Laboratories and clean rooms need hand tweezers for moving single 3 inch wafers of silicon, glass or sapphire between carrier, spinner, hot plate and microscope. The wafer is held near its rim with the rest overhanging. Scratches, loose particles and marks on the patterned area ruin it. Users wear gloves, work for hours at a time, and often pick the wafer off a flat plate.

The tool is wiped or washed in deionised water, isopropanol and acetone. It never enters etch baths. Because it works near electron microscopes, a magnet must not attract it. Buyers expect a well-made tool in the middle price range and replace it when it is damaged. Cost matters, but less than clean handling. Demand is 6,000 a year.

| Need | Target or limit |
|---|---|
| Wafer (SEMI M1) | 76.2 mm across, 0.38 mm thick, rounded rim, up to 7 g |
| Contact on the patterned face | No more than 5.5 mm in from the rim |
| Opening where the wafer enters | At least 6.5 mm |
| Full carrier, slots 4.76 mm apart | Take a wafer without touching its neighbours |
| Finger force in use, with the heaviest wafer | At most 6 N |
| Force on the wafer, however hard the pinch | At most 10 N |
| Hard pinch of 60 N | No lasting change in the opening |
| Fingers to wafer rim | At least 35 mm |
| Fingers above the plate, wafer lying flat | At least 10 mm |
| Wafer temperature | Up to 350 °C, brief contact |
| Storage sleeve, inside | 140 × 15 × 15 mm |
| Mass | At most 20 g |

---

**Holding a disc by its edge**

The wafer's weight sets the first load. Seven grams is 0.069 N, acting 38.1 mm in from the rim. The wafer tips over the front of whatever supports its back, and something on the patterned face must press down behind that point. The border allows only 5.5 mm there, so the support has to reach further in than the clamp.

I choose a supporting paddle 8 mm long and a lip that ends 4.7 mm from the stop. The lever between them is 3.3 mm, so the lip must press with 0.069 × 30.1 / 3.3 = 0.63 N. A 5 mm paddle would leave 0.3 mm of lever and need over 7 N. Both jaws are 12 mm wide. Across that width the round rim draws back from a straight stop by only 0.5 mm, so the whole lip lands on the wafer.

For the layout I weigh three schemes. A pivoted clamp with its own spring has a rubbing joint that sheds particles and traps liquid. Crossed, self-closing arms would hold without effort, but they slide past each other on every stroke. Two sprung arms joined at one end have no sliding joint, and the hand feels the grip directly. I take those.

**Getting under the wafer and keeping the hand off the plate**

Straight, flat jaws would lay the grip on the hot plate and leave the entry depth to the user's eye. So the lower arm steps down 2.5 mm to the paddle. The step stops the rim, and the paddle tips up 15° against the grip. With the paddle's top face level under a wafer, the front of the serration stands 11.5 mm above that face. At 10° it would stand only 8 mm up.

The paddle thins from 0.40 mm at the step to 0.08 mm at the middle of its front edge. That edge is crowned by 1 mm, which leaves about 0.12 mm at the corners. Both are below 0.19 mm, the mid-height of the rounded rim, so the edge goes under. The inside radius at the foot of the step is 0.4 mm; a large one would let the rim ride up.

The upper arm steps 4 mm towards the wafer. If both steps were 2.5 mm, the heads would stand only 0.4 mm apart when the jaws met, and a light pinch would be spent on closing the heads. With 4 mm they stand 1.9 mm apart. Finger force then reaches the wafer first, and the arms meet only in a hard pinch, which caps the force on the wafer. The upper step comes down ahead of the lower one with 1.4 mm between their faces on a wafer.

The lip is tipped up 1.2° less than the paddle. It therefore lands toe first, at about 1°, and should settle flat as the pinch grows to about 5 N.

**A spring and a handle in one strip**

The opening comes from the set of the arms. Each bends out 4.9° at 19 mm from the heel's end and back 2.7° at 37 mm. That leaves the jaws 7.4 mm apart, measured square to the paddle. Lip, gap and paddle together take up 8.0 mm. Two carrier spaces with a wafer between them give 2 × 4.76 − 0.38 = 9.1 mm, so the open jaws enter a full carrier.

Closing on a wafer turns each arm 2.1°, or 0.0365 rad. An arm 1.6 mm thick throughout would need about 200,000 × 2.7 × 0.0365 / (38.5² / 2) = 27 N at mid-grip, far over the limit. An arm 0.6 mm thick throughout would have a grip nineteen times less stiff, which bends under the fingers. So the thickness varies: 0.6 mm at the heel and root, 0.8 mm at 27 mm and full thickness at 37 mm. I estimate 2.6 N to close, still to be tested.

At the root the arm is 8.1 mm wide, so closing stresses it to 2.6 × 38.5 / 0.486 = 206 MPa. Annealed 316L may yield at 200 MPa. I want 316L for the solvents, the heat and the magnet, and it can't be quench hardened, so the spring has to come from cold rolling. I order it quarter-hard, at 550 to 650 MPa proof stress. Hardenable stainless steels would spring well, but a magnet attracts them.

Between 19 and 27 mm the leaf is 90 to 180 times as stiff sideways as in bending. The jaws stay in line without a guide pin.

Ahead of the grip one plane taper of 2.3° runs from 90 mm to the front edge. The shank narrows to a neck 2.8 mm wide and 1.07 mm thick. With 10 N at the jaws the neck sees 10 × 18.7 / 0.53 = 350 MPa, within the proof stress.

The grip swells to 8.9 mm wide and has 39 cross grooves, 1 mm apart and 0.3 mm deep, for gloved fingers. Facets take the sharp outer edges off grip and shank.

**Making 12,000 arms without losing the temper**

Casting or moulding metal powder would give soft metal, and milling long thin arms one by one is slow at this number. I blank each outline from 1.5 mm strip in one stroke. While the blank is flat, heel and leaf are ground on the outer face, by 0.9 mm at the heel, and so is the front taper. This is why all thinned zones are plane or nearly so.

A die then bends the set and the step. The set bends are on 40 mm radii. At the root the surface strain is 0.3 / 40 = 0.75%, against 0.28% at yield, so the bend stays. The die must overbend to allow for springback, which its try-out has to settle.

A second die coins the grooves and facets. A groove displaces 0.09 mm² per millimetre of length, so 1.5 mm strip rises to about 1.6 mm over the teeth. Polishing rounds the front edges.

Two spot welds side by side, 5 mm from the heel's end, join the arms. They are 14 mm behind the root, so their heat spares the leaves. A rivet or screw would add edges and gaps to clean. Apart from the strip, nothing is bought in.

Assembly starts with deburring and degreasing. The lower arm goes into a jig with its grooves down. The upper arm goes on top with its grooves up, heels flush and lip over the paddle. The jig lines up waists and heads. After welding, the marks are blended away, and the opening and the lip's landing are checked on a 0.38 mm shim. The pair is then passivated, rinsed, dried and bagged.

**Where it stands against the brief**

- Patterned-face contact: met, 4.7 mm at the deepest point. Processes with a narrower unused border need another jaw.
- Opening: met, 7.4 mm.
- Full carrier: missed at full depth. The open jaws enter, but the 4 mm step meets the next wafer's rim once the lip is 3 mm in. The user must stop just short of that, before the rim reaches its stop. This is the price of keeping the heads apart. Before release the lip must be lengthened backwards and run, narrowed, through a notch in the lower step, so that the upper step stays outside the rims with the jaws open.
- Holding force: to be tested. About a third of the force beyond closure should reach the jaws, so 2.6 + 3 × 0.63 = 4.5 N.
- Force on the wafer: to be tested; I estimate a ceiling of about 8 N.
- Hard pinch: to be tested; I estimate less than 495 MPa in the leaf at 60 N. Annealed strip would fail here, so the temper must be checked on delivery.
- Fingers to rim: met, 41 mm from the front groove.
- Fingers above the plate: missed. The grip's lower face stands 11.5 mm up at the front groove and 16 mm at mid-grip, but the lower finger fills most of that space. From a hot plate the wafer must be taken at the plate's edge, with the hand beyond it. That leaves a burn to the user's care, so before release paddle and lip must both tip up further, until a gloved finger anywhere on the grip clears the plate by 10 mm. Tipping narrows the opening, so the arms must also be set wide enough to keep it at 6.5 mm or more. The model doesn't yet have these changes, nor the longer lip and the notch in the lower step.
- Wafer at 350 °C: met by the steel. Warmth at the grip is to be tested.
- Sleeve: met, about 125 × 12 × 12.6 mm.
- Mass: met. About 1,000 mm³ an arm at 8.0 g/cm³ makes 16 g.
- Scratches and particles: not shown. The lip lands on its toe, and the model doesn't yet have the polished rounding there. Before release that radius must be set, and wafers inspected for marks and particles after repeated gripping.
- Solvents: met by bare 316L.
- Magnet: to be tested on finished pairs, after all the cold work.
- Price: not costed.

Two weak spots remain. An outward push on the paddle's tip alone starts to yield the root at 550 × 0.486 / 106 = 2.5 N, so a dropped pair may need replacing. The touching heel faces also form a crevice, which needs the most careful rinsing. Whether rinsing is enough stays open: washed and dried pairs must be checked for residue, and if any remains, the seam around the heel must be sealed without heating the leaves.

design.py (build123d, millimetres) builds the pieces and their assembly, and ends with product, the parts list, where each made piece names the folder of its shop programs. Its other words: bodies: what moves as one, the first standing still; joins: how the copies of a body hold; after: joints that move first; stops: copies that meet at the end of a range; order: each copy with the way it comes from, and how far; show: about six seconds of the product at work; stands: false if it is held, hung or bolted down; limbs: a latch, tab or flap that bends as part of its piece; carries: the load of its use; yearly: how many are made in a year; spec: the ratings, loads, sizes and flows of such a product.

FILE: design.py
"""Wafer tweezers: two sprung arms, spot welded at the heel, close a lip on a stepped paddle."""
from math import asin, degrees, radians, sin, tan

from build123d import *


# An arm runs from the end of its heel toward -x; the inner face of its grip lies on z = 0.
UPPER, LOWER = 1, -1  # the way that an arm's outer face looks
STEEL = "stainless steel 316L"
PROOF = 550, 650  # MPa; the leaves spring by the strip's cold work, so no step may anneal them
TEMPER = f"cold rolled quarter-hard, Rp0.2 {PROOF[0]} to {PROOF[1]} MPa"

# Outline: for each corner its distance from the heel's end, the width before rounding, and the radius that rounds it
HEEL_AT, HEEL_W, HEEL_R = 4, 10.2, 4
WAIST_AT, WAIST_W, WAIST_R = 24, 7.2, 200
BELLY_AT, BELLY_W, BELLY_R = 60, 9.5, 250
NECK_AT, NECK_W, NECK_R = 107.5, 2, 11
HEAD_AT, JAW_W = 112, 12
JAW_FROM = 115  # behind this, both arms are alike

# Section
GRIP_T = 1.6  # over the coined teeth
HEEL_T = 0.6
ROOT_AT = 19  # the leaves part
FLEX_AT = 22  # the middle of their bending
LEAF_AT, LEAF_T, LEAF_R = 27, 0.8, 100  # from here the leaf thickens faster
GRIP_FROM, GRIP_TO = 37, 90  # full thickness; ahead of it one ground taper runs out through head and jaw
SPLAY, SPREAD = 4.9, 2.2  # set of leaf and grip against the welded face, which holds the jaws open
SET_R = 40  # both bends of the set, tight enough to take the strip well past its yield
BLEND_R = 20
EDGE_W, EDGE_H = 0.9, 0.5  # facets along the outer edges of grip and shank

# Serration, alike on both arms
GROOVES, GROOVE_FROM, GROOVE_PITCH = 39, 38, 1
GROOVE_W, GROOVE_DEPTH = 0.6, 0.3

# Jaws, for a SEMI M1 wafer of 3 inches
WAFER_D, WAFER_T = 76.2, 0.38
STEP_AT = {UPPER: 117.8, LOWER: 116.8}  # on the inner faces
STEP_H = {UPPER: 4, LOWER: 2.5}
JAW_L = {UPPER: 3, LOWER: 8}  # lip and paddle, from the front of their steps
STEP_T = {UPPER: 0.3, LOWER: 0}  # the lip's inner face runs on under its step
STEP_ANGLE, PADDLE_UP = 80, 15
TOE_IN = 1.2  # the lip lands toe first, and lies flat on the wafer in a pinch of 5 N
TIP_UP = {UPPER: PADDLE_UP - TOE_IN, LOWER: PADDLE_UP}
BROW_R, FOOT_R = 0.5, 0.4  # inside the two bends of a step
PADDLE_CROWN = 1
CORNER_R = {UPPER: 0.3, LOWER: 0.5}
TIP_T = 0.08  # the paddle's edge passes under the middle of a wafer's rounded rim

LIE = 3.1  # slope of the welded face as the tweezers lie on the bench
PINCH, HOLD = 10, 0.4

FLANK = [(-HEEL_AT, HEEL_W / 2), (-WAIST_AT, WAIST_W / 2), (-BELLY_AT, BELLY_W / 2),
         (-NECK_AT, NECK_W / 2), (-HEAD_AT, JAW_W / 2)]
FLANK_R = [WAIST_R, BELLY_R, NECK_R]
TAPER = (GRIP_T - TIP_T) / (STEP_AT[LOWER] + STEP_H[LOWER] + JAW_L[LOWER] - GRIP_TO)


def inner_z(at, splay=SPLAY, spread=SPREAD):
    """The height of the upper arm's inner face at a place on heel or leaf."""
    return max(ROOT_AT - at, 0) * tan(radians(spread)) - (GRIP_FROM - max(at, ROOT_AT)) * tan(radians(splay - spread))


def outline(length):
    """An arm seen from above, from the round heel to a square cut across the head."""
    with BuildSketch() as plan:
        with BuildLine():
            FilletPolyline(*FLANK, radius=FLANK_R)
            Polyline(FLANK[-1], (-length, JAW_W / 2), (-length, 0))
            mirror(about=Plane.XZ)
            ThreePointArc(FLANK[0], (0, 0), (-HEEL_AT, -HEEL_W / 2))
        make_face()
        fillet(plan.vertices().group_by(Axis.X)[-1], HEEL_R)
    return plan.sketch


def jaw_line(side, bend=1):
    """Corners of the inner face along the taper: shank, brow and foot of the step, tip; bend scales the angles."""
    shank, brow = Vector(-GRIP_TO, 0), Vector(-STEP_AT[side], 0)
    foot = brow - Vector(STEP_H[side] / sin(radians(STEP_ANGLE)), 0).rotate(Axis.Z, bend * STEP_ANGLE)
    return [shank, brow, foot, foot - Vector(JAW_L[side] + STEP_T[side], 0).rotate(Axis.Z, -bend * TIP_UP[side])]


def profile(side, splay=SPLAY, spread=SPREAD, root_r=SET_R, knee_r=SET_R, bend=1):
    """An arm seen from the side: bent outward at the root, back at the knee behind the grip, and stepped at the jaw."""
    def back(at, thickness=0):
        return Vector(-at, side * (inner_z(at, splay, spread) + thickness))

    jaw = jaw_line(side, bend)
    legs = [b - a for a, b in zip(jaw, jaw[1:])]
    outward = [leg.normalized().rotate(Axis.Z, -90 * side) for leg in (legs[0], *legs, legs[-1])]
    thick = [GRIP_T - TAPER * sum(leg.length for leg in legs[:i]) for i in range(len(jaw))]
    inner = [back(0), back(ROOT_AT), back(GRIP_FROM), *jaw[1:]]
    outer = [back(0, HEEL_T), back(ROOT_AT, HEEL_T), back(LEAF_AT, LEAF_T), back(GRIP_FROM, GRIP_T),
             *(p + (m + n) * t / (1 + m.dot(n)) for p, t, m, n in zip(jaw, thick, outward, outward[1:]))]
    inner_r, outer_r = [(BROW_R, FOOT_R + thick[2]), (BROW_R + thick[1], FOOT_R)][::side]
    with BuildSketch() as side_view:
        with BuildLine():
            FilletPolyline(*inner, radius=[root_r, knee_r, *inner_r])
            FilletPolyline(*outer, radius=[root_r, LEAF_R, BLEND_R, BLEND_R, *outer_r])
            Line(inner[0], outer[0])
            Line(inner[-1], outer[-1])
        make_face()
    return side_view.sketch


def handle(side, plan):
    """What both arms share: heel, leaf spring, serrated grip, tapered shank and flared head."""
    with BuildPart() as part:
        extrude(plan, GRIP_T, both=True)
        outside = part.faces().sort_by(Axis.Z)[::side][-1]
        chamfer(outside.edges(), EDGE_W, EDGE_H, reference=outside)
        extrude(Plane.XZ * profile(side), JAW_W, both=True, mode=Mode.INTERSECT)
        with BuildSketch(Plane.XZ):
            with Locations([(-GROOVE_FROM - i * GROOVE_PITCH, side * GRIP_T) for i in range(GROOVES)]):
                Polygon((0, -GROOVE_DEPTH), (GROOVE_W / 2, 0), (0, GROOVE_DEPTH), (-GROOVE_W / 2, 0), align=None)
        extrude(amount=JAW_W, both=True, mode=Mode.SUBTRACT)
    return part.part


def tip_place(side):
    """The front edge of lip or paddle, on the face that meets the wafer."""
    tip = jaw_line(side)[-1]
    return Pos(tip.X, 0, tip.Y) * Rot(Y=TIP_UP[side])


def jaw_plan(side):
    """Lip or paddle seen from above, from its front edge back: the lip is straight, the paddle crowned."""
    crown = PADDLE_CROWN if side == LOWER else 0
    with BuildSketch() as plan:
        with BuildLine():
            back = Polyline((crown, JAW_W / 2), (JAW_L[side], JAW_W / 2), (JAW_L[side], -JAW_W / 2), (crown, -JAW_W / 2))
            if crown:
                ThreePointArc(back @ 1, (0, 0), back @ 0)
            else:
                Line(back @ 1, back @ 0)
        make_face()
        fillet(plan.vertices().group_by(Axis.X)[0], CORNER_R[side])
    return plan.sketch


def arm(side):
    """The handle with its stepped jaw."""
    front = jaw_plan(side)
    with BuildPart() as part:
        extrude(Plane.XZ * profile(side), JAW_W / 2, both=True)
        split(bisect_by=Plane.YZ.offset(-JAW_FROM), keep=Keep.BOTTOM)
        with BuildSketch(tip_place(side)):
            Rectangle(JAW_L[side], 2 * JAW_W)
            add(front, mode=Mode.SUBTRACT)
        extrude(amount=HEEL_T, both=True, mode=Mode.SUBTRACT)
        add(handle(side, outline(JAW_FROM)))
    return part.part


def make_upper_arm():
    return arm(UPPER)


def make_lower_arm():
    return arm(LOWER)


def welded(side):
    """Lays an arm's heel on the face that both share."""
    return Rot(Y=LIE + side * SPREAD) * Pos(Z=-side * inner_z(0))


def bench():
    """Lifts the pair until the lower arm rests on z = 0."""
    return Location((0, 0, -(welded(LOWER) * (Plane.XZ * profile(LOWER))).bounding_box().min.Z))


def squeeze(gap):
    """The angle through which each arm bends until lip and paddle stand gap apart."""
    paddle = Plane(welded(LOWER) * tip_place(LOWER))
    lip = paddle.to_local_coords((welded(UPPER) * tip_place(UPPER)).position)
    leaves = paddle.to_local_coords((Rot(Y=LIE) * Pos(X=-FLEX_AT)).position)
    apart, shut = (asin((z - leaves.Z) / (lip - leaves).length) for z in (lip.Z, gap))
    return round(degrees(apart - shut) / 2, 3)


def leaf(name, copy, side):
    """All that lies ahead of an arm's leaf spring swings about it."""
    return {"name": name, "of": copy, "box": [[-2 * HEAD_AT, -JAW_W, -JAW_W], [-FLEX_AT, JAW_W, JAW_W]],
            "at": [-FLEX_AT, 0, side * (inner_z(FLEX_AT) + HEEL_T / 2)], "axis": [0, -side, 0], "range": [0, squeeze(0)]}


def pinch(copy, side):
    """A finger's push on the middle of an arm's serration."""
    at = (bench() * welded(side) * Pos(-GROOVE_FROM - GROOVES * GROOVE_PITCH / 2, 0, side * GRIP_T)).position
    return {"on": copy, "newtons": PINCH, "way": [0, 0, -side], "at": [round(v, 1) for v in at]}


if __name__ == "__main__":
    lower_arm, upper_arm = make_lower_arm(), make_upper_arm()
    assembly = Compound(children=[
        bench() * welded(LOWER) * lower_arm,  # Lower arm-1
        bench() * welded(UPPER) * upper_arm,  # Upper arm-1
    ])

product = {
    "name": "Wafer handling tweezers",
    "yearly": 6000,
    "pieces": {"Lower arm": {"folder": "lower_arm", "material": STEEL, "temper": TEMPER, "finish": "stainless steel"},
               "Upper arm": {"folder": "upper_arm", "material": STEEL, "temper": TEMPER, "finish": "stainless steel"}},
    "bodies": {"tweezers": ["Lower arm-1", "Upper arm-1"]},
    # Two spot welds side by side, 5 from the heel's end, so that their heat spares the leaves; polished flush
    "joins": [["Upper arm-1", "Lower arm-1", "weld"]],
    "limbs": [leaf("paddle", "Lower arm-1", LOWER),
              leaf("lip", "Upper arm-1", UPPER) | {"after": {"paddle": squeeze(0)}}],
    "stops": [{"joint": "lip", "at": squeeze(0), "between": ["lip", "paddle"]}],
    # Both arms come with their set, and are welded in a jig that lines up their waists and heads
    "order": [{"put": ["Lower arm-1"]}, {"put": ["Upper arm-1"], "from": [0, 0, 1], "travel": 20}],
    "show": [{"move": {"lip": angle, "paddle": angle}, "seconds": seconds}
             for angle, seconds in [(squeeze(WAFER_T), 1.5), (squeeze(WAFER_T), 1.5), (0, 1), (squeeze(0), 1), (0, 1)]],
    "carries": [{"on": ["Lower arm-1"], "newtons": HOLD}, {"on": ["Upper arm-1"], "newtons": HOLD, "way": [0, 0, 1]}],
    "stands": False,  # held between finger and thumb
    "spec": {"size": [125, JAW_W, None], "grams": 16, "wafer": WAFER_D, "range_c": [15, 350],
             "loads": [pinch("Lower arm-1", LOWER), pinch("Upper arm-1", UPPER)],
             "wetted": ["Lower arm-1", "Upper arm-1"], "meets": ["deionised water", "isopropanol", "acetone"],
             "mates": [["Lower arm-1", "wafer paddle 76.2"], ["Upper arm-1", "wafer lip 76.2"]]},
}
